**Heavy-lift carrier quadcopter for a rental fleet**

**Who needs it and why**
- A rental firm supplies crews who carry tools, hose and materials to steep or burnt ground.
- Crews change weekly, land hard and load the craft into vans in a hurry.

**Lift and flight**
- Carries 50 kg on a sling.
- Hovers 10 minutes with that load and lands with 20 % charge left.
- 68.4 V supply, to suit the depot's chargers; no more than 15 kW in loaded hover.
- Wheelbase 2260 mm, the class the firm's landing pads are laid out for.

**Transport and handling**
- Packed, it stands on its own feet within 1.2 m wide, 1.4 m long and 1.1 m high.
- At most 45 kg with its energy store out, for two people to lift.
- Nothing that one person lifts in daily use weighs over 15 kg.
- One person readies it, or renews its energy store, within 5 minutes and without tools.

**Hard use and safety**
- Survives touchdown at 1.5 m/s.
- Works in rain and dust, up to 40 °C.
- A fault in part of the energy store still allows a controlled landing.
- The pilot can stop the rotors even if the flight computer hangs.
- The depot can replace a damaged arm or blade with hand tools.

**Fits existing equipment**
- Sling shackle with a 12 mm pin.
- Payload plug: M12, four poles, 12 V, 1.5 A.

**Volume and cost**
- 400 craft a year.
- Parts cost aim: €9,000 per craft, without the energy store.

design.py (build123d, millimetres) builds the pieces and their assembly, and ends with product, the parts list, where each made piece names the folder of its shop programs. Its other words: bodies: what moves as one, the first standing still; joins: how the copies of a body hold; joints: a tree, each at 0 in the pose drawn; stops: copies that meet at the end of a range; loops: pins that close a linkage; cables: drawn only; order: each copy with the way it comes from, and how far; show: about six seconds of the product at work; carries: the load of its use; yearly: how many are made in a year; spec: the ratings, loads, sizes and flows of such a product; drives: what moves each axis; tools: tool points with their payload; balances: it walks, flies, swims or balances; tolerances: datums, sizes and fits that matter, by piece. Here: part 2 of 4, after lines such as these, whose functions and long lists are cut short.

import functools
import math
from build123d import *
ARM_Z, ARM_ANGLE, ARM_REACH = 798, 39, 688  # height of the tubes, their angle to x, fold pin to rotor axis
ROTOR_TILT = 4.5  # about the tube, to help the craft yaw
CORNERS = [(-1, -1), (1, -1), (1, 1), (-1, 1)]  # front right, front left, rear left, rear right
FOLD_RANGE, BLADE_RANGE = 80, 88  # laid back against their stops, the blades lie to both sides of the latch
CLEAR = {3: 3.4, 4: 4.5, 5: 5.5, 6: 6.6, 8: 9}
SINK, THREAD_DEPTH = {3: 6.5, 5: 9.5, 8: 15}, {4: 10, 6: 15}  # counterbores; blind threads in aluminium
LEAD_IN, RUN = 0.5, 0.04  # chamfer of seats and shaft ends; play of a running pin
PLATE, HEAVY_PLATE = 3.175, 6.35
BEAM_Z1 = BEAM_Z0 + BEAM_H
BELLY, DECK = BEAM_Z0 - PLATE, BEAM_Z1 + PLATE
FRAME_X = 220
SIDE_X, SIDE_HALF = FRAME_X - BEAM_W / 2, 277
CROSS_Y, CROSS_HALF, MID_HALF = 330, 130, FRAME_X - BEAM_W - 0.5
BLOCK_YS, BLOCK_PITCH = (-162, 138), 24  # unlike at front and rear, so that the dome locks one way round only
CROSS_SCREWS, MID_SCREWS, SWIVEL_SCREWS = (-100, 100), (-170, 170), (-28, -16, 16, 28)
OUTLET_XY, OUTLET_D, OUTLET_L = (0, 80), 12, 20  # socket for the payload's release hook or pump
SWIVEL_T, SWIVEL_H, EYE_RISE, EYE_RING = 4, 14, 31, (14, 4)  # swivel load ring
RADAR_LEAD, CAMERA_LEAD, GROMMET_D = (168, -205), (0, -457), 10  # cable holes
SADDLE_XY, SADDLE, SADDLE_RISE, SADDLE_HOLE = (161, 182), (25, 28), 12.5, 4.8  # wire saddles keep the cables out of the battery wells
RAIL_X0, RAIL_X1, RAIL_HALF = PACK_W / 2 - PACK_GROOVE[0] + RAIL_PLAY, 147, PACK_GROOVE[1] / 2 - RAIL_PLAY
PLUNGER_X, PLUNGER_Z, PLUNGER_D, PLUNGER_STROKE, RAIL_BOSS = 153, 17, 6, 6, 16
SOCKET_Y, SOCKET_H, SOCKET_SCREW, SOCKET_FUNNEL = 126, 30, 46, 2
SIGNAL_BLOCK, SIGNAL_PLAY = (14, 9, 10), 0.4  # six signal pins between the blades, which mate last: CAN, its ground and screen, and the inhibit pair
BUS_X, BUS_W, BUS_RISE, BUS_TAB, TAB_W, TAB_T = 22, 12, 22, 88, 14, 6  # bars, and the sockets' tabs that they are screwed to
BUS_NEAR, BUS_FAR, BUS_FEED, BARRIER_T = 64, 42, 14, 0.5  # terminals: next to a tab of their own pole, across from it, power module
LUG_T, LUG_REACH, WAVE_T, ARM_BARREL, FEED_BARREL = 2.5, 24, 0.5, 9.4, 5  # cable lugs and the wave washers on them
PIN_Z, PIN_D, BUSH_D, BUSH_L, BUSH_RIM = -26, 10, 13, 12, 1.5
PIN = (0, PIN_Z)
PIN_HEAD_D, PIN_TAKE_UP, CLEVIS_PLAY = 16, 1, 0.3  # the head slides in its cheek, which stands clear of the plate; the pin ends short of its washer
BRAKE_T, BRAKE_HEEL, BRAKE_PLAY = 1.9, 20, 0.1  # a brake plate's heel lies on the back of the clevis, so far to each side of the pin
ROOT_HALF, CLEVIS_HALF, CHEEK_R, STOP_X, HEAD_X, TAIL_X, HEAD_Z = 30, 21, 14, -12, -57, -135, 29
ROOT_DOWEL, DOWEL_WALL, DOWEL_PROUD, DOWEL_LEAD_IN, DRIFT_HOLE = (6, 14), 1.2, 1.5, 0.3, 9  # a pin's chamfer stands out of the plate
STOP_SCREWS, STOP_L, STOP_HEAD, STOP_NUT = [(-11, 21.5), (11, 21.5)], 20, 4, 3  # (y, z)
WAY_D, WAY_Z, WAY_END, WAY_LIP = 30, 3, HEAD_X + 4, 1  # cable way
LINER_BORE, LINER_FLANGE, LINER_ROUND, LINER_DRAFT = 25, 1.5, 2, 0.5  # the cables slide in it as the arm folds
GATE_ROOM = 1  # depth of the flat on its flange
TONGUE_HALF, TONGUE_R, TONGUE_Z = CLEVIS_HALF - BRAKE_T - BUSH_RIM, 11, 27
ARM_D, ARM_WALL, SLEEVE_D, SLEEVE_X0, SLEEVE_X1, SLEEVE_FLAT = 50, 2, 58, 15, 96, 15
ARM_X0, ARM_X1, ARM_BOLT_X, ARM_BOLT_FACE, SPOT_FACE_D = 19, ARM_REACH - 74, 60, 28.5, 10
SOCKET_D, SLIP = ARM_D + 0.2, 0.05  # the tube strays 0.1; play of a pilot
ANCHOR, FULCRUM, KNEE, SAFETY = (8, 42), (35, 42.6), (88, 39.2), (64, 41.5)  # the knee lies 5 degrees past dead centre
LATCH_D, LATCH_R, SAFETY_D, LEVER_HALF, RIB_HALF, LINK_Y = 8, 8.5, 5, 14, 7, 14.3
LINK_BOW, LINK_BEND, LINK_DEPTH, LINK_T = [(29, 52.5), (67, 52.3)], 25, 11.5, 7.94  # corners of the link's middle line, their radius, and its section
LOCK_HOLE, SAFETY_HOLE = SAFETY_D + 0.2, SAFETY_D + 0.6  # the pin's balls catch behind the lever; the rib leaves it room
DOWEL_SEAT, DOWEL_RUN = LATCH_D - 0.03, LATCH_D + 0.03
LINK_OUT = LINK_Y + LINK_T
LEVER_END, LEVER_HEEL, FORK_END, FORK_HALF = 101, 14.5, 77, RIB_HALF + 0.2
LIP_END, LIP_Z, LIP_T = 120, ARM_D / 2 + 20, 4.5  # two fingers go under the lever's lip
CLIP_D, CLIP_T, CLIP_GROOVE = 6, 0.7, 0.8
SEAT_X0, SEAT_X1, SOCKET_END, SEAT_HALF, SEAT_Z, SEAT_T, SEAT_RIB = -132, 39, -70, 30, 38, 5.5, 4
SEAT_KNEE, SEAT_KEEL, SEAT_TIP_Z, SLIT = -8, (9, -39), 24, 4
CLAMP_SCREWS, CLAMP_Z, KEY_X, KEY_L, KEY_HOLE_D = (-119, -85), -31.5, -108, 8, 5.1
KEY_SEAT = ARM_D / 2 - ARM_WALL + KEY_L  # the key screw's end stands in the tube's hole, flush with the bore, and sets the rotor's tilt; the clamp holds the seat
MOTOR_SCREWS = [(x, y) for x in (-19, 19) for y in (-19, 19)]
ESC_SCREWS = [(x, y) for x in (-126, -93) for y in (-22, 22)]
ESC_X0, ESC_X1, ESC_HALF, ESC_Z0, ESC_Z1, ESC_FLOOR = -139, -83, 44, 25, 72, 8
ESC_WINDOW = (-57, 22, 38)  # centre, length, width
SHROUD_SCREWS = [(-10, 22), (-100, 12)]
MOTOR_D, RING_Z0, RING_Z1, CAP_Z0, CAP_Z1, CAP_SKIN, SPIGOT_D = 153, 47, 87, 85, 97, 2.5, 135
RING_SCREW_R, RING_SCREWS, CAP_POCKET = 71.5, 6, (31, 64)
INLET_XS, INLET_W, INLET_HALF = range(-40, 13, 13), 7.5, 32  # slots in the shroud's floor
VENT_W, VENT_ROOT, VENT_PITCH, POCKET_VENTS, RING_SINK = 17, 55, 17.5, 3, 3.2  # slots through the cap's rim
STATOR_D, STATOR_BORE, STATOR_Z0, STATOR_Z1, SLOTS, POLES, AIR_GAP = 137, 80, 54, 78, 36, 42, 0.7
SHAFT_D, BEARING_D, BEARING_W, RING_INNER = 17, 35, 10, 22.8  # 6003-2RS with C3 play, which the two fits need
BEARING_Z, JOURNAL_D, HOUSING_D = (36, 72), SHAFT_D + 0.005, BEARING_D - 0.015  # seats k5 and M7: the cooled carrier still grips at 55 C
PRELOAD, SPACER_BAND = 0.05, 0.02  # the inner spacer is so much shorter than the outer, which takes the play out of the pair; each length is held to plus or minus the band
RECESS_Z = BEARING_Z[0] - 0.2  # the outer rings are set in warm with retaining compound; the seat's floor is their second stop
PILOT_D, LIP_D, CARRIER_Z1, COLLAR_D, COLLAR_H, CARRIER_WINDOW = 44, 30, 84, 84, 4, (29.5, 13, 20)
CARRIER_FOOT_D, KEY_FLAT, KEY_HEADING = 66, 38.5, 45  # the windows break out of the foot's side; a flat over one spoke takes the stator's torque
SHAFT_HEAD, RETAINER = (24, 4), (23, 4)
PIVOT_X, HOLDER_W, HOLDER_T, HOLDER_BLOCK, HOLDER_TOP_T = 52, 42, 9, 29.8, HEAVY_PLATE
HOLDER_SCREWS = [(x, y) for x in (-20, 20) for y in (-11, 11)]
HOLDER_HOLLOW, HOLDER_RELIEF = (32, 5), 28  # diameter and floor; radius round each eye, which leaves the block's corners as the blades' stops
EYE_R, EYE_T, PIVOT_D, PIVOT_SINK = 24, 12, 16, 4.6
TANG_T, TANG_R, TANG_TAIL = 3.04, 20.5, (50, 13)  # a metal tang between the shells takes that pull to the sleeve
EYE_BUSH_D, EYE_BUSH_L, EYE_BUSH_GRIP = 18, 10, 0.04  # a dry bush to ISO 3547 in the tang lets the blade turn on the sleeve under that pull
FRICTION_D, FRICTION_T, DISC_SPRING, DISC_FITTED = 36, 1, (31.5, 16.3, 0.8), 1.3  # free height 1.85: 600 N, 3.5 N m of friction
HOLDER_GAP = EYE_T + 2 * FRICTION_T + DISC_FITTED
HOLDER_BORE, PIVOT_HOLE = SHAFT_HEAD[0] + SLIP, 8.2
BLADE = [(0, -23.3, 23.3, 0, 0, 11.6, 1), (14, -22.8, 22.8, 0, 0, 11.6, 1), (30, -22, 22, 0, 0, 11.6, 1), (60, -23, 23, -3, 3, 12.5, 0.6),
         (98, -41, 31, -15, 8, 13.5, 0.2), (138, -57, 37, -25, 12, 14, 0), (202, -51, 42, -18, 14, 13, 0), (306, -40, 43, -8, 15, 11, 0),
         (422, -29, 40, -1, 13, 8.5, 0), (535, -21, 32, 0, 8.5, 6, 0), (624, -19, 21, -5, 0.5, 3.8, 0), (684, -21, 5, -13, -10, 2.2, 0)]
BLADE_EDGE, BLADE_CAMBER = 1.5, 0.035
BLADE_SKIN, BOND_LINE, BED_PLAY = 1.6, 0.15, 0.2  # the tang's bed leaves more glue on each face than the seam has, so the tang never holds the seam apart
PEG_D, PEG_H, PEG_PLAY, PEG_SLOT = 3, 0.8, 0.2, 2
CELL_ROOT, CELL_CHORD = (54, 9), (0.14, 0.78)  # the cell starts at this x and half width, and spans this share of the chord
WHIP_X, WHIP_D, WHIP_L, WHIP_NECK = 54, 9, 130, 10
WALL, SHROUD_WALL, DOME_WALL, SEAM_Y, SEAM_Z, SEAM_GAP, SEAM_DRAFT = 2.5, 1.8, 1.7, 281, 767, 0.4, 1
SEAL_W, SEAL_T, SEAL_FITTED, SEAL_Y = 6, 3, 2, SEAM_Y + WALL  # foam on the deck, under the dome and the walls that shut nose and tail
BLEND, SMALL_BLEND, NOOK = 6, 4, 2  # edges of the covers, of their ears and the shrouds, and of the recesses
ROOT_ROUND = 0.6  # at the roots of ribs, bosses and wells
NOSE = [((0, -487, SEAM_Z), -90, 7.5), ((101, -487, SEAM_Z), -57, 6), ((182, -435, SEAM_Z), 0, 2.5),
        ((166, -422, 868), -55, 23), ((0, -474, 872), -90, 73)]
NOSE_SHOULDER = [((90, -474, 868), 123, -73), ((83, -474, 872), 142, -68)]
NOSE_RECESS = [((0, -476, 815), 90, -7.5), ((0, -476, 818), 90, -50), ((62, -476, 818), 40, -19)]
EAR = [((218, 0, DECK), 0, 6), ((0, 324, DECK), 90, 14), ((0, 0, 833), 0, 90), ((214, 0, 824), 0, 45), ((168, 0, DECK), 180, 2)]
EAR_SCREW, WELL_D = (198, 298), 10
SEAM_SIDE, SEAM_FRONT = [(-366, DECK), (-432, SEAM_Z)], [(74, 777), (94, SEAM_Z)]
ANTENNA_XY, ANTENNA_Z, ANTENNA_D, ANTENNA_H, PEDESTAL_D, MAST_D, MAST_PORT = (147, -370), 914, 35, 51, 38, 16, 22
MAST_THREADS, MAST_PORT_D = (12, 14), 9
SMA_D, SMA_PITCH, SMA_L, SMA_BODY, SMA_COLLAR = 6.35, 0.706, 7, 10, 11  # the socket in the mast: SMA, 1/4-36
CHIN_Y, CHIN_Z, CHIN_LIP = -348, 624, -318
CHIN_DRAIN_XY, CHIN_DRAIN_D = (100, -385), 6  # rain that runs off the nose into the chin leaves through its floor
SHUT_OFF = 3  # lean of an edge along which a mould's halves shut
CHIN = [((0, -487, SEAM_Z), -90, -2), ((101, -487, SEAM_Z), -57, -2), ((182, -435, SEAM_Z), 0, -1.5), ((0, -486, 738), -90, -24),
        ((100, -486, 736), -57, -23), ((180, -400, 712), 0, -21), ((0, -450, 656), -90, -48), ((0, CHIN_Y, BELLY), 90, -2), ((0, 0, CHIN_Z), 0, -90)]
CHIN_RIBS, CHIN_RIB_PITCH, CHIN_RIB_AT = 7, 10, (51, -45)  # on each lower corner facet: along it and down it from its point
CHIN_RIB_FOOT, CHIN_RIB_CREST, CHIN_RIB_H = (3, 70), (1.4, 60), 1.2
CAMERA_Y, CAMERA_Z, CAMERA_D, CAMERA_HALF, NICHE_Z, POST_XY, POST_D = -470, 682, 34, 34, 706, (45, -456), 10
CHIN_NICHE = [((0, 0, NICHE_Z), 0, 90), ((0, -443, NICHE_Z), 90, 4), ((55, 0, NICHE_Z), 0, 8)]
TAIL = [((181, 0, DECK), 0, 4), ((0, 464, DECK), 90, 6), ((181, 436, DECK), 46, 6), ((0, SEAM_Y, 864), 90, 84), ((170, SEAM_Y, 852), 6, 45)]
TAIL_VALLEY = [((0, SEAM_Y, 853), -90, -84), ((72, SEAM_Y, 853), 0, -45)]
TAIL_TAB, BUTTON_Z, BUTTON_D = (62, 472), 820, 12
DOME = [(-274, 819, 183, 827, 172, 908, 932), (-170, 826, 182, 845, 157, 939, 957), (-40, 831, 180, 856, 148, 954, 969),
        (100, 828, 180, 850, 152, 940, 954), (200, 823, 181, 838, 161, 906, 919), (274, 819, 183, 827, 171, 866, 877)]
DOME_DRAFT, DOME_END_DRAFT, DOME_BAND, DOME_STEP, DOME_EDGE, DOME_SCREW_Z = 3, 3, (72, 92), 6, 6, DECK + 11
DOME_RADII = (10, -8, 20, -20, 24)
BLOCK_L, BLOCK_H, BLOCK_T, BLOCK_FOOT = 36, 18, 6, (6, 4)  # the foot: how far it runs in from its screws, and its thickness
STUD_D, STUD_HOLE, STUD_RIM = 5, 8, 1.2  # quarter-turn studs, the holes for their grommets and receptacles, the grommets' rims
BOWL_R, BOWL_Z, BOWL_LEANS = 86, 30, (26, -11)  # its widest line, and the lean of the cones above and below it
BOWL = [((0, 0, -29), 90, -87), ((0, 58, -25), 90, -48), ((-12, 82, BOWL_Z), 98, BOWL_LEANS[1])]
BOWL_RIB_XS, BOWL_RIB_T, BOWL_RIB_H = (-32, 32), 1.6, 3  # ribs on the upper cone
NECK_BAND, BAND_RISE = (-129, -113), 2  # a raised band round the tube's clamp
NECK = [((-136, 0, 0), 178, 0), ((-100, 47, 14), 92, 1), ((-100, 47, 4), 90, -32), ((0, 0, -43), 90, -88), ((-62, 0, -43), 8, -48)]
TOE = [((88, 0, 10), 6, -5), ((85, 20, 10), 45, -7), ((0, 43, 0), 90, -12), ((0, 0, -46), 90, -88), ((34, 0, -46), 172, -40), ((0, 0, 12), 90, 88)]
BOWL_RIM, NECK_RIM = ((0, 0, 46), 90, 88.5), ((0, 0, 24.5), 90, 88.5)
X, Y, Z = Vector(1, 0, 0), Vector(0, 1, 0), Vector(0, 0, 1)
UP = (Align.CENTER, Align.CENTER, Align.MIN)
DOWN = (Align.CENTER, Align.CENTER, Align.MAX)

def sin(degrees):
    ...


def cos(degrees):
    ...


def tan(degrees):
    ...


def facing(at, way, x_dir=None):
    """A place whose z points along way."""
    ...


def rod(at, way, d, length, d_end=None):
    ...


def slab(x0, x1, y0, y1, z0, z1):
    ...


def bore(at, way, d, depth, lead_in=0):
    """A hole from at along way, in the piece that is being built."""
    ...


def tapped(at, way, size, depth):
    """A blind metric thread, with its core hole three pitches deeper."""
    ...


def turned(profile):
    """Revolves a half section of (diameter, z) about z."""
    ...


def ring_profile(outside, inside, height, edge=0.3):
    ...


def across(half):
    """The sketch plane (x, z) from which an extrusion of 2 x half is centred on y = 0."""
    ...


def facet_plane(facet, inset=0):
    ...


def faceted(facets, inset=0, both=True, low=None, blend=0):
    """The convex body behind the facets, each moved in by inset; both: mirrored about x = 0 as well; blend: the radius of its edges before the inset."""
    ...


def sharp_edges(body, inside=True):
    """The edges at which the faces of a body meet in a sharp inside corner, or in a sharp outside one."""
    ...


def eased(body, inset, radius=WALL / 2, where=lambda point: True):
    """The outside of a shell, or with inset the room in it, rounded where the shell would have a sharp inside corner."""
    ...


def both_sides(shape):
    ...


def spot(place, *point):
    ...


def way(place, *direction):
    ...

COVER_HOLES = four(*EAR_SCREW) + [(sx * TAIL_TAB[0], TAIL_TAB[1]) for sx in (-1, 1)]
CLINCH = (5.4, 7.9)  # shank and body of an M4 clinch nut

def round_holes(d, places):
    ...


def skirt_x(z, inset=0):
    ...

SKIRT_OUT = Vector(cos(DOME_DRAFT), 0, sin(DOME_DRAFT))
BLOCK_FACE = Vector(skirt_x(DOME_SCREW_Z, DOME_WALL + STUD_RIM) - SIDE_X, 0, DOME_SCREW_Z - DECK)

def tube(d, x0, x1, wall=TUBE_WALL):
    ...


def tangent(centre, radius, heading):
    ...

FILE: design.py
def make_knuckle():
    r = SLEEVE_D / 2
    heel = lambda along: (STOP_X * cos(FOLD_RANGE) + along * sin(FOLD_RANGE), PIN_Z + STOP_X * sin(FOLD_RANGE) - along * cos(FOLD_RANGE))  # lies on the root when folded
    shoulder = 2 * math.degrees(math.atan(SLEEVE_FLAT / r))
    with BuildPart() as knuckle:
        with BuildSketch(Plane.YZ.offset(SLEEVE_X0)):
            Circle(r)
            Polygon((0, 0), tangent((0, 0), r, 90 - shoulder), (SLEEVE_FLAT, r), (-SLEEVE_FLAT, r), tangent((0, 0), r, 90 + shoulder), align=None)
        extrude(amount=SLEEVE_X1 - SLEEVE_X0)
        with BuildSketch(across(TONGUE_HALF)):
            Polygon((SLEEVE_X0, TONGUE_Z), (STOP_X, TONGUE_Z), (STOP_X, 8), tangent(PIN, TONGUE_R, 182), tangent(PIN, TONGUE_R, 254), heel(10),
                    (SLEEVE_X0, heel((SLEEVE_X0 - STOP_X * cos(FOLD_RANGE)) / sin(FOLD_RANGE))[1]), align=None)
            with Locations(PIN):
                Circle(TONGUE_R)
        extrude(amount=2 * TONGUE_HALF)
        with BuildSketch(across(RIB_HALF)):  # rib for the lever and its safety pin
            Polygon((FULCRUM[0] - LATCH_R, r), (SAFETY[0] + LATCH_R, r), tangent(SAFETY, LATCH_R, 0), tangent(SAFETY, LATCH_R, 88),
                    tangent(FULCRUM, LATCH_R, 88), tangent(FULCRUM, LATCH_R, 180), align=None)
            with Locations(FULCRUM, SAFETY):
                Circle(LATCH_R)
        extrude(amount=2 * RIB_HALF)
        bore((SLEEVE_X1, 0, 0), -X, SOCKET_D, SLEEVE_X1 - ARM_X0, LEAD_IN)
        bore((STOP_X, 0, WAY_Z), X, WAY_D, ARM_X0 - STOP_X)
        bore((FULCRUM[0], RIB_HALF, FULCRUM[1]), -Y, DOWEL_RUN, 2 * RIB_HALF)
        bore((SAFETY[0], RIB_HALF, SAFETY[1]), -Y, SAFETY_HOLE, 2 * RIB_HALF)
        bore((ARM_BOLT_X, r, 0), -Y, 4, 2 * r)
        for s in (-1, 1):
            bore((0, s * TONGUE_HALF, PIN_Z), -s * Y, BUSH_D, TONGUE_HALF, LEAD_IN)
            bore((ARM_BOLT_X, s * ARM_BOLT_FACE, 0), s * Y, SPOT_FACE_D, 2)
    return knuckle.part


LINER_L, LINER_FLAT = ARM_X0 - STOP_X - 0.4, GATE_ROOM - WAY_Z - ARM_D / 2


def make_cable_liner():
    """z runs along the knuckle's way toward the pin. The tube's end holds the flange in."""
    taper = 2 * LINER_L * tan(LINER_DRAFT)
    with BuildPart() as liner:
        add(rod((0, 0, 0), Z, WAY_D - 0.1, LINER_L, WAY_D - 0.1 - taper))
        add(rod((-WAY_Z, 0, 0), -Z, ARM_D - 0.2, LINER_FLANGE))
        split(bisect_by=Plane.YZ.offset(LINER_FLAT))  # the gate's scar stays clear of the knuckle's socket
        add(rod((0, 0, LINER_L), -Z, LINER_BORE, LINER_L + LINER_FLANGE, LINER_BORE + 1.1 * taper), mode=Mode.SUBTRACT)
        fillet(liner.edges().filter_by(GeomType.CIRCLE).sort_by(SortBy.RADIUS)[:2], LINER_ROUND)
    return liner.part


def lever_angle(fold):
    """How far the lever stands up when the arm has folded so far."""
    dx, dz = ANCHOR[0], ANCHOR[1] - PIN_Z
    anchor = (dx * cos(fold) - dz * sin(fold), PIN_Z + dx * sin(fold) + dz * cos(fold))
    span, crank, link = math.dist(anchor, FULCRUM), math.dist(FULCRUM, KNEE), math.dist(ANCHOR, KNEE)
    heading = lambda p: math.degrees(math.atan2(p[1] - FULCRUM[1], p[0] - FULCRUM[0]))
    return heading(anchor) % 360 - math.degrees(math.acos((span ** 2 + crank ** 2 - link ** 2) / (2 * span * crank))) - heading(KNEE)


LEVER_RANGE = round(lever_angle(FOLD_RANGE), 1)


def make_latch_lever():
    r, floor = LATCH_R + 0.5, SLEEVE_D / 2
    heading = 180 + math.degrees(math.asin((FULCRUM[1] - floor) / LEVER_HEEL)) - LEVER_RANGE  # the heel lands on the sleeve when the arm is folded
    with BuildPart() as lever:
        with BuildSketch(across(LEVER_HALF)) as side:
            Polygon(tangent(FULCRUM, r, -95), (KNEE[0] - 4, floor), (SLEEVE_X1, floor), (LEVER_END, LIP_Z), (LIP_END, LIP_Z), (LIP_END, LIP_Z + LIP_T),
                    tangent(FULCRUM, LEVER_HEEL, heading), tangent(FULCRUM, r, heading + math.degrees(math.acos(r / LEVER_HEEL))), align=None)
            fillet(side.vertices().sort_by_distance((LEVER_END, LIP_Z))[0], 8.5)
            fillet(side.vertices().group_by(Axis.X)[-1], 2)
            with Locations(FULCRUM):
                Circle(r)
            round_holes(DOWEL_SEAT, [FULCRUM])
            round_holes(LATCH_D, [KNEE])
            round_holes(LOCK_HOLE, [SAFETY])
        extrude(amount=2 * LEVER_HALF)
        with BuildSketch(Plane.XY.offset(floor)):
            with Locations((FORK_END, 0)):
                RectangleRounded(FORK_END, 2 * FORK_HALF, 4.2, align=(Align.MAX, Align.CENTER))
        extrude(amount=floor, mode=Mode.SUBTRACT)
    return lever.part


def make_latch_link():
    """Flat, with the arm's x and z as its x and y. It arches over the safety pin."""
    with BuildPart() as link:
        with BuildSketch() as sketch:
            with BuildLine():
                FilletPolyline(ANCHOR, *LINK_BOW, KNEE, radius=LINK_BEND)
                offset(amount=LINK_DEPTH / 2)
            make_face()
            with Locations(ANCHOR, KNEE):
                Circle(LATCH_R)
            necks = [sketch.vertices().filter_by(lambda v: math.dist((v.X, v.Y), eye) < LATCH_R + 0.01).sort_by_distance(bow)[:2] for eye, bow in zip((ANCHOR, KNEE), LINK_BOW)]
            fillet(necks[0] + necks[1], 5)
            round_holes(LATCH_D, [ANCHOR, KNEE])
        extrude(amount=LINK_T)
    return link.part


def make_brake_plate():
    """Flat, about the hinge pin. Its heel keeps it from turning with the arm."""
    back = STOP_X + BRAKE_PLAY
    flank = math.degrees(math.atan2(BRAKE_HEEL, back) - math.acos(TONGUE_R / math.hypot(back, BRAKE_HEEL)))
    with BuildPart() as plate:
        with BuildSketch() as sketch:
            Polygon((back, BRAKE_HEEL), (back, -BRAKE_HEEL), tangent((0, 0), TONGUE_R, -flank), tangent((0, 0), TONGUE_R, flank), align=None)
            fillet(sketch.vertices().group_by(Axis.X)[0], 1)
            Circle(TONGUE_R)
            Circle(PIN_D / 2 + BRAKE_PLAY, mode=Mode.SUBTRACT)
        extrude(amount=BRAKE_T)
    return plate.part


def headed_profile(d, length, head_d, head_h):
    """A pin with its shank on +z and its head below z = 0."""
    c = LEAD_IN
    return [(0, -head_h), (head_d - 2 * c, -head_h), (head_d, c - head_h), (head_d, 0), (d, 0), (d, length - c), (d - 2 * c, length), (0, length)]


PIN_L, PIN_HEAD_L, PIN_THREAD = CLEVIS_HALF + ROOT_HALF - PIN_TAKE_UP, ROOT_HALF - CLEVIS_HALF, 12
HINGE_PIN = headed_profile(PIN_D - RUN, PIN_L, PIN_HEAD_D - RUN, PIN_HEAD_L)
LATCH_GRIP = 2 * LINK_OUT + 0.1
LATCH_PIN_L = LATCH_GRIP + 3
LATCH_PIN = headed_profile(LATCH_D - RUN, LATCH_PIN_L, 12, 2)
BUSH_OUT, BUSH_IN = BUSH_D + 0.05, PIN_D + 0.04  # pressed in, the bore closes to the pin's size
BUSH = [(BUSH_IN + 0.6, -BUSH_RIM), (2 * TONGUE_R - 0.6, -BUSH_RIM), (2 * TONGUE_R, 0.3 - BUSH_RIM), (2 * TONGUE_R, 0), (BUSH_OUT, 0), (BUSH_OUT, BUSH_L - LEAD_IN),
        (BUSH_OUT - 2 * LEAD_IN, BUSH_L), (BUSH_IN, BUSH_L), (BUSH_IN, 0.3 - BUSH_RIM)]


def make_turned(profile):
    with BuildPart() as piece:
        turned(profile)
    return piece.part


def make_hinge_pin():
    with BuildPart() as pin:
        turned(HINGE_PIN)
        tapped((0, 0, PIN_L), -Z, 6, PIN_THREAD)
    return pin.part


def make_hinge_bush():
    return make_turned(BUSH)


def make_latch_pin():
    with BuildPart() as pin:
        turned(LATCH_PIN)
        with BuildSketch(Plane.XY.offset(LATCH_GRIP)):  # groove for DIN 6799 size 6
            Circle(LATCH_D)
            Circle(CLIP_D / 2, mode=Mode.SUBTRACT)
        extrude(amount=CLIP_GROOVE, mode=Mode.SUBTRACT)
    return pin.part


KEY_HOLES = [Vector(0, sin(ROTOR_TILT), s * cos(ROTOR_TILT)) for s in (1, -1)]  # the tube turned over gives the other hand


def make_arm_tube():
    with BuildPart() as arm:
        tube(ARM_D, ARM_X0 + LINER_FLANGE, ARM_X1, ARM_WALL)
        bore((ARM_BOLT_X, -ARM_D, 0), Y, 4.1, 2 * ARM_D)
        for out in KEY_HOLES:
            bore(Vector(ARM_REACH + KEY_X, 0, 0) + out * (ARM_D / 4), out, KEY_HOLE_D, ARM_D / 2)
    return arm.part


# ================================================================ motor pod
def seat_section():
    half = [SEAT_KEEL, (SEAT_HALF, SEAT_KNEE), (SEAT_HALF, SEAT_Z)]
    return half + [(-y, z) for y, z in reversed(half)]


def air_windows(headings):
    radius, width, spread = CARRIER_WINDOW
    for heading in headings:
        SlotArc(Edge.make_circle(radius, start_angle=heading - spread, end_angle=heading + spread), width)


def make_motor_seat():
    with BuildPart() as seat:
        with BuildSketch(Plane.YZ.offset(SEAT_X0)):
            Polygon(*seat_section(), align=None)
        extrude(amount=SEAT_X1 - SEAT_X0)
        bore((SEAT_X0, 0, 0), X, SOCKET_D, SEAT_X1 - SEAT_X0, LEAD_IN)
        with BuildSketch(across(SEAT_HALF)) as waste:
            Polygon((SOCKET_END, -60), (SEAT_X1, -60), (SEAT_X1, SEAT_TIP_Z), (SOCKET_END, SEAT_KNEE), align=None)
            fillet(waste.vertices().group_by(Axis.X)[0].sort_by(Axis.Y)[-1], 9)
        extrude(amount=2 * SEAT_HALF, mode=Mode.SUBTRACT)
        with BuildSketch(Plane.XY.offset(SEAT_Z - SEAT_T)):
            with Locations((SOCKET_END, 0)):
                RectangleRounded(-2 * SOCKET_END, 2 * (SEAT_HALF - SEAT_RIB), 9, align=(Align.MIN, Align.CENTER))
        extrude(amount=-80, mode=Mode.SUBTRACT)
        with BuildSketch(Plane.XY.offset(SEAT_Z)):
            with Locations((ESC_WINDOW[0], 0)):
                RectangleRounded(*ESC_WINDOW[1:], 6)
            Circle(LIP_D / 2)
            air_windows((0, 180))
            with Locations(*MOTOR_SCREWS):
                Circle(CLEAR[6] / 2)
        extrude(amount=-SEAT_T, mode=Mode.SUBTRACT)
        bore((0, 0, SEAT_Z), -Z, PILOT_D + SLIP, SEAT_Z - RECESS_Z)
        add(slab(SEAT_X0, SOCKET_END, -SLIT / 2, SLIT / 2, SEAT_KEEL[1], 0), mode=Mode.SUBTRACT)
        for x in CLAMP_SCREWS:
            bore((x, SEAT_KEEL[0], CLAMP_Z), Y, SINK[5], SEAT_HALF)
            bore((x, 0, CLAMP_Z), Y, CLEAR[5], SEAT_HALF)
            bore((x, 0, CLAMP_Z), -Y, 5, SEAT_HALF)
        bore((KEY_X, 0, 0), Z, 5, SEAT_Z)
        bore((KEY_X, 0, KEY_SEAT), Z, SINK[5], SEAT_Z - KEY_SEAT)
        for x, y in ESC_SCREWS:
            tapped((x, y, SEAT_Z), -Z, 4, THREAD_DEPTH[4])
        for x, z in SHROUD_SCREWS:
            bore((x, -SEAT_HALF, z), Y, 4, 2 * SEAT_HALF)
    return seat.part


BEARING_TOP = BEARING_Z[1] + BEARING_W
CARRIER = [(HOUSING_D + 2 * LEAD_IN, BEARING_Z[0]), (PILOT_D - 2 * LEAD_IN, BEARING_Z[0]), (PILOT_D, BEARING_Z[0] + LEAD_IN), (PILOT_D, SEAT_Z),
           (CARRIER_FOOT_D, SEAT_Z), (CARRIER_FOOT_D, STATOR_Z0 - COLLAR_H), (COLLAR_D, STATOR_Z0 - COLLAR_H), (COLLAR_D, STATOR_Z0), (STATOR_BORE - RUN, STATOR_Z0),
           (STATOR_BORE - RUN, STATOR_Z1 - LEAD_IN), (STATOR_BORE - RUN - 2 * LEAD_IN, STATOR_Z1), (PILOT_D - 2, STATOR_Z1), (PILOT_D - 2, CARRIER_Z1),
           (LIP_D, CARRIER_Z1), (LIP_D, BEARING_TOP), (HOUSING_D, BEARING_TOP), (HOUSING_D, BEARING_Z[0] + LEAD_IN)]


def make_stator_carrier():
    with BuildPart() as carrier:
        turned(CARRIER)
        with BuildSketch(Plane.XY.offset(SEAT_Z)):
            air_windows(range(0, 360, 90))
        extrude(amount=STATOR_Z1 - SEAT_Z, mode=Mode.SUBTRACT)
        add(Rot(0, 0, KEY_HEADING) * slab(KEY_FLAT - SLIP, COLLAR_D, -COLLAR_D, COLLAR_D, STATOR_Z0, STATOR_Z1), mode=Mode.SUBTRACT)
        for x, y in MOTOR_SCREWS:
            tapped((x, y, SEAT_Z), Z, 6, THREAD_DEPTH[6])
    return carrier.part


CAP = [(SHAFT_D + 0.03, BEARING_TOP), (22, BEARING_TOP), (22, CAP_Z0), (SPIGOT_D - RUN - 2 * LEAD_IN, CAP_Z0), (SPIGOT_D - RUN, CAP_Z0 + LEAD_IN),
       (SPIGOT_D - RUN, RING_Z1), (MOTOR_D - 3, RING_Z1), (MOTOR_D, RING_Z1 + 1.5), (MOTOR_D, CAP_Z1 - 1), (MOTOR_D - 2, CAP_Z1),
       (SHAFT_D + 0.03 + 2 * LEAD_IN, CAP_Z1), (SHAFT_D + 0.03, CAP_Z1 - LEAD_IN)]
RING_HOLES = [tangent((0, 0), RING_SCREW_R, 360 / RING_SCREWS * n) for n in range(RING_SCREWS)]
VENTS = [360 / RING_SCREWS * (n + 0.5) + VENT_PITCH * (m - POCKET_VENTS // 2) for n in range(RING_SCREWS) for m in range(POCKET_VENTS)]


def make_rotor_cap():
    with BuildPart() as cap:
        turned(CAP)
        with BuildSketch(Plane.XY.offset(CAP_Z0)) as fan:  # ribs that pump air through the stator
            Circle(CAP_POCKET[1])
            Circle(CAP_POCKET[0], mode=Mode.SUBTRACT)
            for n in range(RING_SCREWS // 2):
                Rectangle(MOTOR_D, 4, rotation=360 / RING_SCREWS * n, mode=Mode.SUBTRACT)
            fillet(fan.vertices(), 6)
            with Locations(*[Rot(0, 0, heading) * Pos(VENT_ROOT, 0) for heading in VENTS]):
                Rectangle(MOTOR_D / 2, VENT_W, align=(Align.MIN, Align.CENTER))
        extrude(amount=CAP_Z1 - CAP_SKIN - CAP_Z0, mode=Mode.SUBTRACT)
        for x, y in RING_HOLES:
            bore((x, y, CAP_Z1), -Z, CLEAR[3], CAP_Z1 - RING_Z1)
            bore((x, y, CAP_Z1), -Z, SINK[3], RING_SINK)
        for x, y in HOLDER_SCREWS:
            bore((x, y, CAP_Z1), -Z, 6, CAP_Z1 - CAP_Z0)
    return cap.part


SHAFT_L, SHAFT_THREAD = CAP_Z1 - BEARING_Z[0] - 0.5, 14
SHAFT = headed_profile(JOURNAL_D, SHAFT_L, *SHAFT_HEAD)
SPACER_L, INNER_RING_Z = BEARING_Z[1] - BEARING_Z[0] - BEARING_W, BEARING_Z[0] + PRELOAD
INNER_SPACER, OUTER_SPACER = ring_profile(22, SHAFT_D + 0.2, SPACER_L - PRELOAD), ring_profile(BEARING_D - 0.2, LIP_D, SPACER_L)
SHAFT_RETAINER, PIVOT_SLEEVE = ring_profile(RETAINER[0], CLEAR[6], RETAINER[1]), ring_profile(PIVOT_D - RUN, PIVOT_HOLE, HOLDER_GAP)


def make_motor_shaft():
    with BuildPart() as shaft:
        turned(SHAFT)
        tapped((0, 0, SHAFT_L), -Z, 6, SHAFT_THREAD)
    return shaft.part


def make_inner_spacer():
    return make_turned(INNER_SPACER)


def make_outer_spacer():
    return make_turned(OUTER_SPACER)


def make_shaft_retainer():
    return make_turned(SHAFT_RETAINER)


def make_pivot_sleeve():
    return make_turned(PIVOT_SLEEVE)


def make_friction_washer():
    return make_ring(FRICTION_D, PIVOT_D + 0.3, FRICTION_T)


def holder_outline():
    SlotCenterToCenter(2 * PIVOT_X, HOLDER_W)
    round_holes(CLEAR[6], HOLDER_SCREWS)
    round_holes(PIVOT_HOLE, [(-PIVOT_X, 0), (PIVOT_X, 0)])


def make_blade_holder():
    with BuildPart() as holder:
        with BuildSketch():
            holder_outline()
        extrude(amount=HOLDER_T + HOLDER_GAP)
        for s in (-1, 1):
            add(slab(s * HOLDER_BLOCK, s * 2 * PIVOT_X, -HOLDER_W, HOLDER_W, HOLDER_T, HOLDER_W), mode=Mode.SUBTRACT)
            bore((s * PIVOT_X, 0, HOLDER_T), Z, 2 * HOLDER_RELIEF, HOLDER_GAP)
            bore((s * PIVOT_X, 0, 0), Z, SINK[8], PIVOT_SINK)
        bore((0, 0, 0), Z, HOLDER_BORE, HOLDER_T + HOLDER_GAP, LEAD_IN)
        bore((0, 0, HOLDER_HOLLOW[1]), Z, HOLDER_HOLLOW[0], HOLDER_T + HOLDER_GAP)
    return holder.part


def make_blade_clamp():
    with BuildPart() as clamp:
        with BuildSketch():
            holder_outline()
            round_holes(18, [(0, 0)])
            with Locations(*[(s * 36, t * (HOLDER_W / 2 + 6)) for s, t in CORNERS]):
                Circle(10, mode=Mode.SUBTRACT)
        extrude(amount=HOLDER_TOP_T)
    return clamp.part


BLADE_STATIONS = (0, 0.02, 0.07, 0.16, 0.3, 0.5, 0.7, 0.85, 0.95, 1)


def blade_point(row, u):
    """The mean line at u of the chord from the leading edge, and half of the thickness there."""
    x, y_trail, y_lead, z_trail, z_lead, thick, full = row
    foil, bar = 2.6 * math.sqrt(u) * (1 - u), (1 - abs(2 * u - 1) ** 4) ** 0.6
    camber = 4 * BLADE_CAMBER * (1 - full) * (y_lead - y_trail) * u * (1 - u)
    return Vector(x, y_lead + u * (y_trail - y_lead), z_lead + u * (z_trail - z_lead) + camber), (BLADE_EDGE + (thick - BLADE_EDGE) * (foil + full * (bar - foil))) / 2


def blade_curve(row, side):
    """The back (1), the face (-1) or the mean line (0)."""
    return Edge.make_spline([mean + Z * side * half for mean, half in (blade_point(row, u) for u in BLADE_STATIONS)], parameters=list(BLADE_STATIONS))


def blade_section(row):
    back, face = blade_curve(row, 1), blade_curve(row, -1)
    return Face(Wire([back, Edge.make_line(back @ 1, face @ 1), face, Edge.make_line(face @ 0, back @ 0)]))


@functools.cache
def blade_body():
    with BuildPart() as body:
        loft([blade_section(row) for row in BLADE])
        turned([(0, -EYE_T / 2), (2 * EYE_R - 0.4, -EYE_T / 2), (2 * EYE_R, -1), (2 * EYE_R, 1), (2 * EYE_R - 0.4, EYE_T / 2), (0, EYE_T / 2)])
        split(bisect_by=Plane.YZ.offset(0.5 - EYE_R))  # flat for the gate
    return body.part


@functools.cache
def blade_cell(side):
    """The room under the skin of the back (1) or the face (-1), with a degree of draft. The nose stays solid."""
    (x, half), depth = CELL_ROOT, 30
    front, rear = ([blade_point(row, u)[0] for row in BLADE[4:-2]] for u in CELL_CHORD)

    def outline(z):
        lean = side * z * tan(1)
        return Face(Wire.make_polygon([(p.X, p.Y + lean, z) for p in (Vector(x, -half), *rear)] + [(p.X, p.Y - lean, z) for p in (*reversed(front), Vector(x, half))]))

    with BuildPart() as cell:
        loft([outline(-depth), outline(depth)], ruled=True)
        add(Pos(0, 0, -side * BLADE_SKIN) * blade_body(), mode=Mode.INTERSECT)
    return cell.part


@functools.cache
def beyond_bond(side):
    """All that lies past the bond face of the back (1) or the face (-1)."""
    def section(row):
        mean = Pos(0, 0, side * BOND_LINE / 2) * blade_curve(row, 0)
        lead, trail = mean @ 0, mean @ 1
        corners = [trail, trail - Y * 120, Vector(trail.X, trail.Y - 120, -side * 120), Vector(lead.X, lead.Y + 120, -side * 120), lead + Y * 120, lead]
        return Wire([mean, *[Edge.make_line(a, b) for a, b in zip(corners, corners[1:])]])

    sections = [section(row) for row in BLADE]
    return Solid.make_loft(sections), Solid.extrude(Face(sections[0]), -X * 100), Solid.extrude(Face(sections[-1]), X * 100)


def blade_peg(play=0, slot=0):
    """Near the tip; with the pivot's hole it places one shell on the other. Its socket is a slot, as the two may shrink unlike."""
    with BuildPart() as peg:
        with BuildSketch(Plane(blade_point(BLADE[-2], 0.3)[0] - Z * PEG_H)) as outline:
            SlotCenterToCenter(slot, PEG_D + play) if slot else Circle(PEG_D / 2)
        extrude(outline.sketch, 2 * PEG_H + play)
    return peg.part


def tang_body(play=0):
    """The tang without its hole, or with play the bed that the shells leave for it."""
    end, half = TANG_TAIL
    with BuildPart() as body:
        with BuildSketch() as outline:
            Polygon(tangent((0, 0), TANG_R, -82), (end, -half), (end, half), tangent((0, 0), TANG_R, 82), align=None)
            fillet(outline.vertices().group_by(Axis.X)[-1], 8)
            Circle(TANG_R)
            if play:
                offset(amount=play)
        extrude(amount=TANG_T / 2 + play, both=True)
    return body.part


def make_blade_tang():
    with BuildPart() as tang:
        add(tang_body())
        bore((0, 0, -TANG_T), Z, EYE_BUSH_D, 2 * TANG_T)
    return tang.part

@functools.cache
def make_blade_shell(side):
    with BuildPart() as shell:
        add(blade_body())
        add(list(beyond_bond(side)), mode=Mode.SUBTRACT)
        add(blade_cell(side), mode=Mode.SUBTRACT)
        add(tang_body(BED_PLAY), mode=Mode.SUBTRACT)
        bore((0, 0, -EYE_T), Z, EYE_BUSH_D + 0.2, 2 * EYE_T)
        add(blade_peg(PEG_PLAY, PEG_SLOT) if side > 0 else blade_peg(), mode=Mode.SUBTRACT if side > 0 else Mode.ADD)
    return shell.part


def other_hand(piece):
    with BuildPart() as mirrored:
        add(piece)
        mirror(about=Plane.XZ, mode=Mode.REPLACE)
    return mirrored.part


def make_blade_back_ccw():
    return make_blade_shell(1)


def make_blade_face_ccw():
    return make_blade_shell(-1)


def make_blade_back_cw():
    return other_hand(make_blade_back_ccw())


def make_blade_face_cw():
    return other_hand(make_blade_face_ccw())


def bowl_cone(lean, inset=0):
    r = BOWL_R - inset / cos(lean)
    return rod((0, 0, BOWL_Z - 70), Z, 2 * (r + 70 * tan(lean)), 100, 2 * (r - 30 * tan(lean)))


@functools.cache
def shroud_body(inset=0):
    """The outside of the shroud's +y half, or with inset the room in it, which is open at the top."""
    split_face = ((0, -inset - bool(inset), 0), -90, 0)
    rim = lambda facet: (Vector(facet[0]) + Z * (inset + bool(inset)), *facet[1:])
    bowl = bowl_cone(BOWL_LEANS[0], inset) & bowl_cone(BOWL_LEANS[1], inset) & faceted([*BOWL, rim(BOWL_RIM), split_face], inset, both=False)
    neck = faceted(NECK, inset, both=False, blend=SMALL_BLEND) & faceted([rim(NECK_RIM), split_face], inset, both=False)
    band_sides = [((NECK_BAND[0], 0, 0), 179, 0), ((NECK_BAND[1], 0, 0), 1, 0)]
    band = faceted(NECK, inset - BAND_RISE, both=False, blend=SMALL_BLEND) & faceted([*band_sides, rim(NECK_RIM), split_face], inset, both=False)
    toe = faceted(TOE, inset, both=False, blend=SMALL_BLEND) & faceted([split_face], inset)
    wells = [rod((x, SEAT_HALF + SHROUD_WALL - inset, z), Y, WELL_D - 1 + 2 * inset, 60, WELL_D + 1.5 + 2 * inset) for x, z in SHROUD_SCREWS]
    open_sides = [facet_plane(facet, inset) for facet in (split_face, rim(BOWL_RIM), rim(NECK_RIM))]
    within = lambda point: not any(side.contains(point, 0.01) for side in open_sides)
    body = eased(bowl.fuse(neck, band, toe), inset, SHROUD_WALL / 2, within)
    return eased(body.cut(*wells), inset, ROOT_ROUND, within)


def bowl_rib(x):
    flanks = [((x + s * BOWL_RIB_T / 2, BOWL_R, 0), 90 - 89 * s, 0) for s in (1, -1)]
    blade = faceted([*flanks, BOWL_RIM, ((0, BOWL_R / 2, 0), -90, 0)], both=False, low=BOWL_Z + 1)
    return blade & bowl_cone(BOWL_LEANS[0], -BOWL_RIB_H) & bowl_cone(BOWL_LEANS[1])


@functools.cache
def make_shroud_left():
    with BuildPart() as shroud:
        add([shroud_body(), *map(bowl_rib, BOWL_RIB_XS)])
        add(shroud_body(SHROUD_WALL), mode=Mode.SUBTRACT)
        add(faceted([((-58, 0, 0), 5, 0), ((0, ESC_HALF + 1, 0), 90, 0), ((0, 0, 23), 90, -89), ((-92, 0, 0), 175, 0)], both=False), mode=Mode.SUBTRACT)
        with BuildSketch() as inlets:
            with Locations(*[(x, 0) for x in INLET_XS]):
                Trapezoid(INLET_W + INLET_HALF * tan(1), INLET_HALF, 89, align=(Align.CENTER, Align.MIN))
            fillet(inlets.vertices().group_by(Axis.Y)[-1], 3)
        extrude(amount=BOWL[0][0][2] - 1, mode=Mode.SUBTRACT)
        bore((SEAT_X0, 0, 0), -X, ARM_D + 1, 10)
        bore((WHIP_X, 0, -30), -Z, WHIP_NECK + 0.4, 20)  # takes the whip, or drains
        for x, z in SHROUD_SCREWS:
            bore((x, 0, z), Y, CLEAR[4], SEAT_HALF + 2 * SHROUD_WALL)
    return shroud.part


def make_shroud_right():
    return other_hand(make_shroud_left())


# ================================================================ covers
def ears(sy, inset, low):
    ear = faceted([*EAR, ((0, SEAM_Y - 45 - 3 * inset, 0), -90, 0)], inset, both=False, low=low, blend=SMALL_BLEND)
    return both_sides(ear if sy > 0 else ear.mirror(Plane.XZ))


def ear_wells(sy, inset):
    return [rod((sx * EAR_SCREW[0], sy * EAR_SCREW[1], DECK + WALL - inset), Z, WELL_D + 2 * inset, 40, WELL_D + 2 + 2 * inset) for sx in (-1, 1)]


def seam_room(lift=0):
    """All that lies under the seam between nose and chin."""
    low, (y0, z0), (y1, z1), (x0, z2), (x1, z3) = 600, *SEAM_SIDE, *SEAM_FRONT
    side = Face(Wire.make_polygon([(-300, y, z + lift) for y, z in ((-200, low), (-200, z0), (y0, z0), (y1, z1), (-520, z1), (-520, low))]))
    front = Face(Wire.make_polygon([(x, -520, z + lift) for x, z in ((x1, z3), (x0, z2), (-x0, z2), (-x1, z3))]))
    return Solid.extrude(side, X * 600).fuse(Solid.extrude(front, Y * 60))


def seam_wall(sy, inset=0):
    """All that lies behind the wall which shuts the nose (-1) or the tail cover (1) toward the dome."""
    return faceted([((0, sy * SEAM_Y, DECK), -90 * sy, SEAM_DRAFT)], inset, both=False)


def seal_room(sy):
    return slab(-2 * FRAME_X, 2 * FRAME_X, 0, sy * (SEAL_Y + 0.3), BEAM_Z1, DECK + SEAL_FITTED)


@functools.cache
def nose_body(inset=0):
    """The outside of the nose, or with inset the room in it; both run on past the rim."""
    low = SEAM_Z - 10 - inset
    above_rim = lambda point: point.Z > SEAM_Z
    hull = faceted([*NOSE, ((0, -SEAM_Y + 60 + 2 * inset, 0), 90, 0)], inset, low=low, blend=BLEND)
    hull = eased(hull.cut(faceted(NOSE_RECESS, -inset, blend=NOOK)), inset, where=above_rim)
    hull = hull.cut(*both_sides(faceted(NOSE_SHOULDER, -inset, both=False, blend=NOOK)))
    pedestals = both_sides(rod((*ANTENNA_XY, ANTENNA_Z - inset), -Z, PEDESTAL_D - 2 * inset, 45, PEDESTAL_D + 12 - 2 * inset))
    hull = eased(hull.fuse(*pedestals, *ears(-1, inset, low)) & seam_wall(-1, inset), inset, where=above_rim)
    return eased(hull.cut(*ear_wells(-1, inset)), inset, ROOT_ROUND, above_rim)


def nose_holes():
    return (both_sides(rod((*ANTENNA_XY, ANTENNA_Z), -Z, SMA_COLLAR + 1, WALL))
            + both_sides(rod((EAR_SCREW[0], -EAR_SCREW[1], DECK), Z, CLEAR[4], WALL)))


def make_nose():
    with BuildPart() as nose:
        add(nose_body())
        add(nose_body(WALL), mode=Mode.SUBTRACT)
        add([seam_room(), seal_room(-1)], mode=Mode.SUBTRACT)
        add(nose_holes(), mode=Mode.SUBTRACT)
    return nose.part


@functools.cache
def chin_body(inset=0):
    hull = faceted([*CHIN, ((0, 0, DECK + 10 + 2 * inset), 0, 90)], inset, blend=BLEND)
    return eased(hull.cut(faceted(CHIN_NICHE, -inset, blend=NOOK)), inset)


def frame_room():
    """What the chin leaves free for the frame. The side walls' ends lean forward, as the mould's halves shut along them."""
    return faceted([((0, CHIN_Y - WALL - 1, BELLY), -90, -SHUT_OFF)], both=False, low=BELLY)


def chin_lip():
    half = CROSS_SCREWS[1] + 25
    return slab(-half, half, CHIN_Y - 1, CHIN_LIP, BELLY - WALL, BELLY)


def chin_ribs():
    """They run down the facet and fade out at both ends, so that they draw."""
    point, heading, lean = CHIN[4]
    facet = Plane(point, x_dir=(-sin(heading), cos(heading), 0), z_dir=(cos(heading) * cos(lean), sin(heading) * cos(lean), sin(lean)))
    with BuildPart() as rib:
        for size, rise in ((CHIN_RIB_FOOT, -0.1), (CHIN_RIB_CREST, CHIN_RIB_H)):
            with BuildSketch(facet.offset(rise)), Locations(CHIN_RIB_AT):
                Rectangle(*size)
        loft(ruled=True)
    return [one for n in range(CHIN_RIBS) for one in both_sides(Pos(facet.x_dir * CHIN_RIB_PITCH * (n - CHIN_RIBS // 2)) * rib.part)]


def make_chin():
    with BuildPart() as chin:
        add([chin_body(), *chin_ribs()])
        add(chin_body(WALL), mode=Mode.SUBTRACT)
        add(seam_room(-SEAM_GAP), mode=Mode.INTERSECT)
        add(frame_room(), mode=Mode.SUBTRACT)
        add(chin_lip())
        fillet(sharp_edges(chin.part).sort_by(SortBy.LENGTH)[-1], WALL / 2)  # under the lip
        for s in (-1, 1):
            bore((s * CROSS_SCREWS[1], -CROSS_Y, BELLY), -Z, CLEAR[5], WALL)
            bore((s * POST_XY[0], POST_XY[1], NICHE_Z), Z, CLEAR[4], WALL)
            bore((s * CHIN_DRAIN_XY[0], CHIN_DRAIN_XY[1], CHIN_Z), Z, CHIN_DRAIN_D, WALL)
        bore((*CAMERA_LEAD, NICHE_Z), Z, GROMMET_D, WALL)
    return chin.part


@functools.cache
def tail_body(inset=0):
    low = DECK - 10 - inset
    hull = faceted([*TAIL, ((0, SEAM_Y - 60 - 2 * inset, 0), -90, 0)], inset, low=low, blend=BLEND).cut(faceted(TAIL_VALLEY, -inset, blend=SMALL_BLEND))
    above_rim = lambda point: point.Z > DECK
    hull = eased(hull.fuse(*ears(1, inset, low)) & seam_wall(1, inset), inset, where=above_rim)
    return eased(hull.cut(*ear_wells(1, inset)), inset, ROOT_ROUND, above_rim)


TAIL_OUT = Vector(0, cos(TAIL[1][2]), sin(TAIL[1][2]))
BUTTON_AT = Vector(0, TAIL[1][0][1] - (BUTTON_Z - DECK) * tan(TAIL[1][2]), BUTTON_Z)


def make_tail_cover():
    with BuildPart() as tail:
        add(tail_body())
        with BuildSketch(Plane.XY.offset(DECK)):
            with Locations(*[(sx * TAIL_TAB[0], TAIL_TAB[1] - 6) for sx in (-1, 1)]):
                RectangleRounded(20, 26, 6)
        extrude(amount=WALL)
        add(tail_body(WALL), mode=Mode.SUBTRACT)
        split(bisect_by=Plane.XY.offset(DECK))
        fillet(sharp_edges(tail.part).sort_by(SortBy.LENGTH)[-2:], WALL / 2)  # on the tabs
        add(seal_room(1), mode=Mode.SUBTRACT)
        for x, y in COVER_HOLES[2:]:
            bore((x, y, DECK), Z, CLEAR[4], WALL)
        bore(BUTTON_AT, -TAIL_OUT, BUTTON_D + 0.2, 2 * WALL)
    return tail.part


def dome_section(row, inset, low):
    """The outline across the dome at one y: skirt, crease, shoulder and the raised band. Toward the ends it leans in, for draft."""
    y, skirt, crease_x, crease_z, shoulder_x, shoulder_z, crown = row
    corners = [(skirt_x(low), low), (skirt_x(skirt), skirt), (crease_x, crease_z), (shoulder_x, shoulder_z),
               (DOME_BAND[1], crown - DOME_STEP - 1), (DOME_BAND[0], crown), (-DOME_BAND[0], crown)]
    points = [Vector(x, 0, z) for x, z in corners]
    inward = [Vector(-w.Z, 0, w.X).normalized() for w in (b - a for a, b in zip(points, points[1:]))]
    lean = lambda p: Vector(p.X, y * (1 - (p.Z - DECK) * tan(DOME_END_DRAFT) / SEAM_Y), p.Z)
    rim = start = lean(Vector(skirt_x(low, inset), 0, low))
    edges = []
    for corner, m, n, radius in zip(points[1:], inward, inward[1:], DOME_RADII):
        centre = corner + (m + n) * (radius / (1 + m.dot(n)))
        p, q, r = (lean(centre - v.normalized() * (radius - inset)) for v in (m, m + n, n))
        edges += [Edge.make_line(start, p), Edge.make_three_point_arc(p, q, r)]
        start = r
    span = lambda p: Edge.make_line(p, (-p.X, p.Y, p.Z))
    return Wire([span(rim), *edges, span(start), *[e.mirror(Plane.YZ) for e in edges]])


@functools.cache
def dome_body(inset=0, low=DECK + SEAL_FITTED):
    body, r = Solid.make_loft([dome_section(row, inset, low) for row in DOME]), DOME_EDGE - inset
    ends = [Solid.make_loft([dome_section((y + math.copysign(r * sin(a), y), *rest), inset + r * (1 - cos(a)), low) for a in range(0, 91, 18)])
            for y, *rest in (DOME[0], DOME[-1])]
    return body.fuse(*ends)


BLOCKS = [Pos(sx * SIDE_X, BLOCK_YS[sy > 0], DECK) * Rot(0, 0, 180 * (sx < 0)) for sx, sy in CORNERS]
DOME_HOLES = [(spot(block, *(BLOCK_FACE + SKIRT_OUT * STUD_RIM)), way(block, *SKIRT_OUT)) for block in BLOCKS]


def make_dome():
    with BuildPart() as dome:
        add(dome_body())
        add(dome_body(DOME_WALL, DECK - 12), mode=Mode.SUBTRACT)
        for at, out in DOME_HOLES:
            bore(at - out, out, STUD_HOLE, 3 * DOME_WALL)
    return dome.part


# ================================================================ standard parts and bought units
HEADS = {"ISO4762": {3: (5.5, 3, 2.5), 4: (7, 4, 3), 5: (8.5, 5, 4), 6: (10, 6, 5), 8: (13, 8, 6)},
         "ISO7380": {3: (5.7, 1.65, 2), 4: (7.6, 2.2, 2.5), 5: (9.5, 2.75, 3), 6: (10.5, 3.3, 4), 8: (14, 4.4, 5)}}
NUTS = {4: (7, 3.2, 5), 5: (8, 4.7, 6.2), 6: (10, STOP_NUT, STOP_NUT), 8: (13, 6.8, 9.2), 12: (18, 6, 6)}


def hex_socket(flats, top, depth):
    with BuildSketch(Plane.XY.offset(top)) as socket:
        RegularPolygon(flats / 2, 6, major_radius=False)
    extrude(socket.sketch, -depth, mode=Mode.SUBTRACT)


@functools.cache
def make_screw(standard, size, length):
    d, h, key = HEADS[standard][size]
    head = [(d, 0.9 * h), (0.9 * d, h)] if standard == "ISO4762" else [(d, 0.15 * h), (0.88 * d, 0.45 * h), (1.25 * key, h)]
    with BuildPart() as screw:
        turned([(0, -length), (0.8 * size, -length), (size, 0.1 * size - length), (size, 0), (d, 0), *head, (0, h)])
        hex_socket(key, h, 0.55 * h)
    return screw.part


def make_stop_screw():
    with BuildPart() as screw:
        with BuildSketch():
            RegularPolygon(NUTS[6][0] / 2, 6, major_radius=False)
        extrude(amount=STOP_HEAD)
        Cylinder(3, STOP_L, align=DOWN)
    return screw.part


@functools.cache
def make_nut(size):
    flats, body, height = NUTS[size]
    with BuildPart() as nut:
        with BuildSketch():
            RegularPolygon(flats / 2, 6, major_radius=False)
        extrude(amount=body)
        Cylinder(0.45 * flats, height, align=UP)
        bore((0, 0, 0), Z, size, height)
    return nut.part


def make_ring(outside, inside, height, z=0):
    return make_turned([(inside, z), (outside, z), (outside, z + height), (inside, z + height)])


def make_e_clip():
    with BuildPart() as clip:
        with BuildSketch():
            Circle(6)
            Circle(CLIP_D / 2, mode=Mode.SUBTRACT)
            Rectangle(7, 5.3, align=(Align.MIN, Align.CENTER), mode=Mode.SUBTRACT)
        extrude(amount=CLIP_T)
    return clip.part


def make_dowel(d, length):
    return make_turned([(0, 0), (d - 1, 0), (d, 1), (d, length - 1), (d - 1, length), (0, length)])


def make_spring_pin():
    """As it sits in its hole, with the slot along the arm."""
    d, length = ROOT_DOWEL
    with BuildPart() as pin:
        turned([(d - 2 * DOWEL_WALL, 0), (d - 0.6, 0), (d, 1.3), (d, length - 1.3), (d - 0.6, length), (d - 2 * DOWEL_WALL, length)])
        add(slab(0, d, -0.25, 0.25, 0, length), mode=Mode.SUBTRACT)
    return pin.part


def make_blade_bush():
    return make_turned(ring_profile(EYE_BUSH_D + EYE_BUSH_GRIP, PIVOT_D, EYE_BUSH_L))


def make_disc_spring(size, fitted):
    outside, inside, t = size
    return make_turned([(outside, 0), (outside, t), (inside, fitted), (inside, fitted - t)])


def make_safety_pin():  # its locking balls are left out
    return make_turned([(0, -34), (4, -34), (SAFETY_D, -33), (SAFETY_D, 0), (8, 0), (8, 9), (12, 10), (12, 13), (5, 13), (5, 15), (0, 15)])


def make_grommet():
    d, rim = GROMMET_D, GROMMET_D + 3
    return make_turned([(5, -2), (d - 2, -2), (d + 1.2, 0), (d, 0), (d, PLATE), (rim, PLATE), (rim - 2, PLATE + 1.5), (5, PLATE + 1.5)])


def make_wire_saddle():
    """It stands on z = 0; its split barb catches under the plate."""
    (width, height), wall, d = SADDLE, 1.3, SADDLE_HOLE
    with BuildPart() as saddle:
        turned([(0, -PLATE - 3), (d - 1.4, -PLATE - 3), (d + 0.8, -PLATE), (d - 0.1, -PLATE), (d - 0.1, 0), (10, 0), (10, 1), (4, 1), (4, SADDLE_RISE - wall / 2),
                (0, SADDLE_RISE - wall / 2)])
        add(slab(-0.9, 0.9, -d, d, -PLATE - 3, 0), mode=Mode.SUBTRACT)
        with BuildSketch(across(2.5)):
            with Locations((0, SADDLE_RISE + height / 2)):
                RectangleRounded(width + 2 * wall, height + 2 * wall, 3)
                RectangleRounded(width, height, 3 - wall, mode=Mode.SUBTRACT)
            with Locations((0, SADDLE_RISE + height)):
                Rectangle(1, 3 * wall, mode=Mode.SUBTRACT)
        extrude(amount=5)
    return saddle.part


def make_cable_bush():
    return make_turned([(7, -3), (MAST_PORT_D - 0.4, -3), (MAST_PORT_D + 0.6, -1.5), (MAST_PORT_D, -1.5), (MAST_PORT_D, 0), (11, 0), (11, 1), (7, 1)])


def make_clinch_nut():
    shank, body = CLINCH
    return make_turned([(4, -0.9), (shank, -0.9), (shank, 0), (body, 0), (body, 2), (4, 2)])


GROMMET_L = DOME_WALL + 2 * STUD_RIM


def make_dome_screw():
    """A quarter-turn stud. The cross pin, which keeps it in the grommet and rides the receptacle's spring, is left out"""
    with BuildPart() as stud:
        turned([(0, -GROMMET_L - 12), (STUD_D - 1.5, -GROMMET_L - 12), (STUD_D, -GROMMET_L - 11), (STUD_D, 0), (14, 0), (14, 1.5), (12, 2.2), (0, 2.2)])
        with BuildSketch(across(1)):
            with Locations((0, 1)):
                RectangleRounded(20, 8, 3, align=(Align.CENTER, Align.MIN))
        extrude(amount=2)
    return stud.part


def make_dome_grommet():
    rim, top = STUD_HOLE + 4, DOME_WALL + STUD_RIM
    return make_turned([(STUD_D, -STUD_RIM), (STUD_HOLE - 1, -STUD_RIM), (STUD_HOLE + 1.4, 0), (STUD_HOLE, 0), (STUD_HOLE, DOME_WALL), (rim, DOME_WALL), (rim, top), (STUD_D, top)])


def make_dome_receptacle():
    """Its knurl is pressed into the block from behind, and its flange takes the stud's pull; z = 0 is the block's face."""
    knurl = STUD_HOLE + 0.08
    return make_turned([(STUD_D, 0), (knurl - 2 * LEAD_IN, 0), (knurl, -LEAD_IN), (knurl, -BLOCK_T), (11, -BLOCK_T), (11, -BLOCK_T - 1), (9, -BLOCK_T - 1), (9, -14),
                        (0, -14), (0, -13), (STUD_D, -13)])


def make_cover_seal():
    with BuildPart() as seal:
        with BuildSketch():
            Rectangle(2 * FRAME_X, 2 * SEAL_Y)
            Rectangle(2 * (FRAME_X - SEAL_W), 2 * (SEAL_Y - SEAL_W), mode=Mode.SUBTRACT)
        extrude(amount=SEAL_T)
    return seal.part


PLUNGER_THREAD, PLUNGER_NECK = 19, 12


def make_plunger_body():
    with BuildPart() as body:
        with BuildSketch():
            RegularPolygon(6, 6, major_radius=False)
        extrude(amount=5)
        add([rod((0, 0, 0), -Z, 10, PLUNGER_THREAD), rod((0, 0, 0), Z, 9, PLUNGER_NECK)])
        bore((0, 0, PLUNGER_NECK), -Z, PLUNGER_D + 0.06, PLUNGER_NECK + PLUNGER_THREAD)
    return body.part


def make_plunger_pin():
    """Its spring holds it in the pack; pulled and turned, it rests outside."""
    tip, knob = RAIL_X0 - PLUNGER_X - PLUNGER_STROKE + 0.2, PLUNGER_NECK
    return make_turned([(0, tip), (PLUNGER_D - 2, tip), (PLUNGER_D, tip + 1), (PLUNGER_D, knob), (12, knob), (12, knob + 7), (20, knob + 10), (20, knob + 14), (0, knob + 15)])


def make_payload_swivel():
    with BuildPart() as base:
        with BuildSketch():
            RectangleRounded(2 * SWIVEL_SCREWS[-1] + 12, 24, 6)
            round_holes(CLEAR[5], [(x, 0) for x in SWIVEL_SCREWS])
        extrude(amount=SWIVEL_T)
        Cylinder(10, SWIVEL_H, align=UP)
        bore((0, 0, SWIVEL_T), Z, 12.06, SWIVEL_H)
    return base.part


def make_payload_eye():
    with BuildPart() as eye:
        turned([(0, SWIVEL_T), (12, SWIVEL_T), (12, SWIVEL_H), (18, SWIVEL_H), (16, SWIVEL_H + 5), (0, SWIVEL_H + 5)])
        with Locations(facing((0, 0, EYE_RISE), X)):
            Torus(*EYE_RING)
    return eye.part


def make_payload_socket():
    """With its screw cap on; z = 0 is the outside of the plate."""
    return make_turned([(0, -OUTLET_L), (OUTLET_D, -OUTLET_L), (OUTLET_D, 0), (18, 0), (18, 3), (15, 3), (15, 14), (0, 14)])


def make_bus_barrier():
    with BuildPart() as film:
        Box(BUS_W + 4, 2 * BUS_NEAR + BUS_W + 4, BARRIER_T, align=UP)
    return film.part


def make_cable_lug(barrel, wire):
    with BuildPart() as lug:
        with BuildSketch():
            SlotCenterPoint((4, 0), (8, 0), 11)
            Circle(CLEAR[5] / 2, mode=Mode.SUBTRACT)
        extrude(amount=LUG_T)
        add(rod((10.5, 0, barrel / 2 + 0.2), X, barrel, LUG_REACH - 10.5))
        bore((LUG_REACH, 0, barrel / 2 + 0.2), -X, wire, 1)
    return lug.part


def signal_block(y, play=0):
    """The pack's keyed block of signal pins, or with play its pocket in the socket. The pins in it are left out"""
    width, depth, length = SIGNAL_BLOCK
    with BuildPart() as block:
        with BuildSketch(Plane((0, y, SOCKET_H))) as outline:
            Rectangle(width + 2 * play, depth + 2 * play)
            chamfer(outline.vertices().group_by(Axis.Y)[-1], 3)
        extrude(outline.sketch, -length - play)
    return block.part
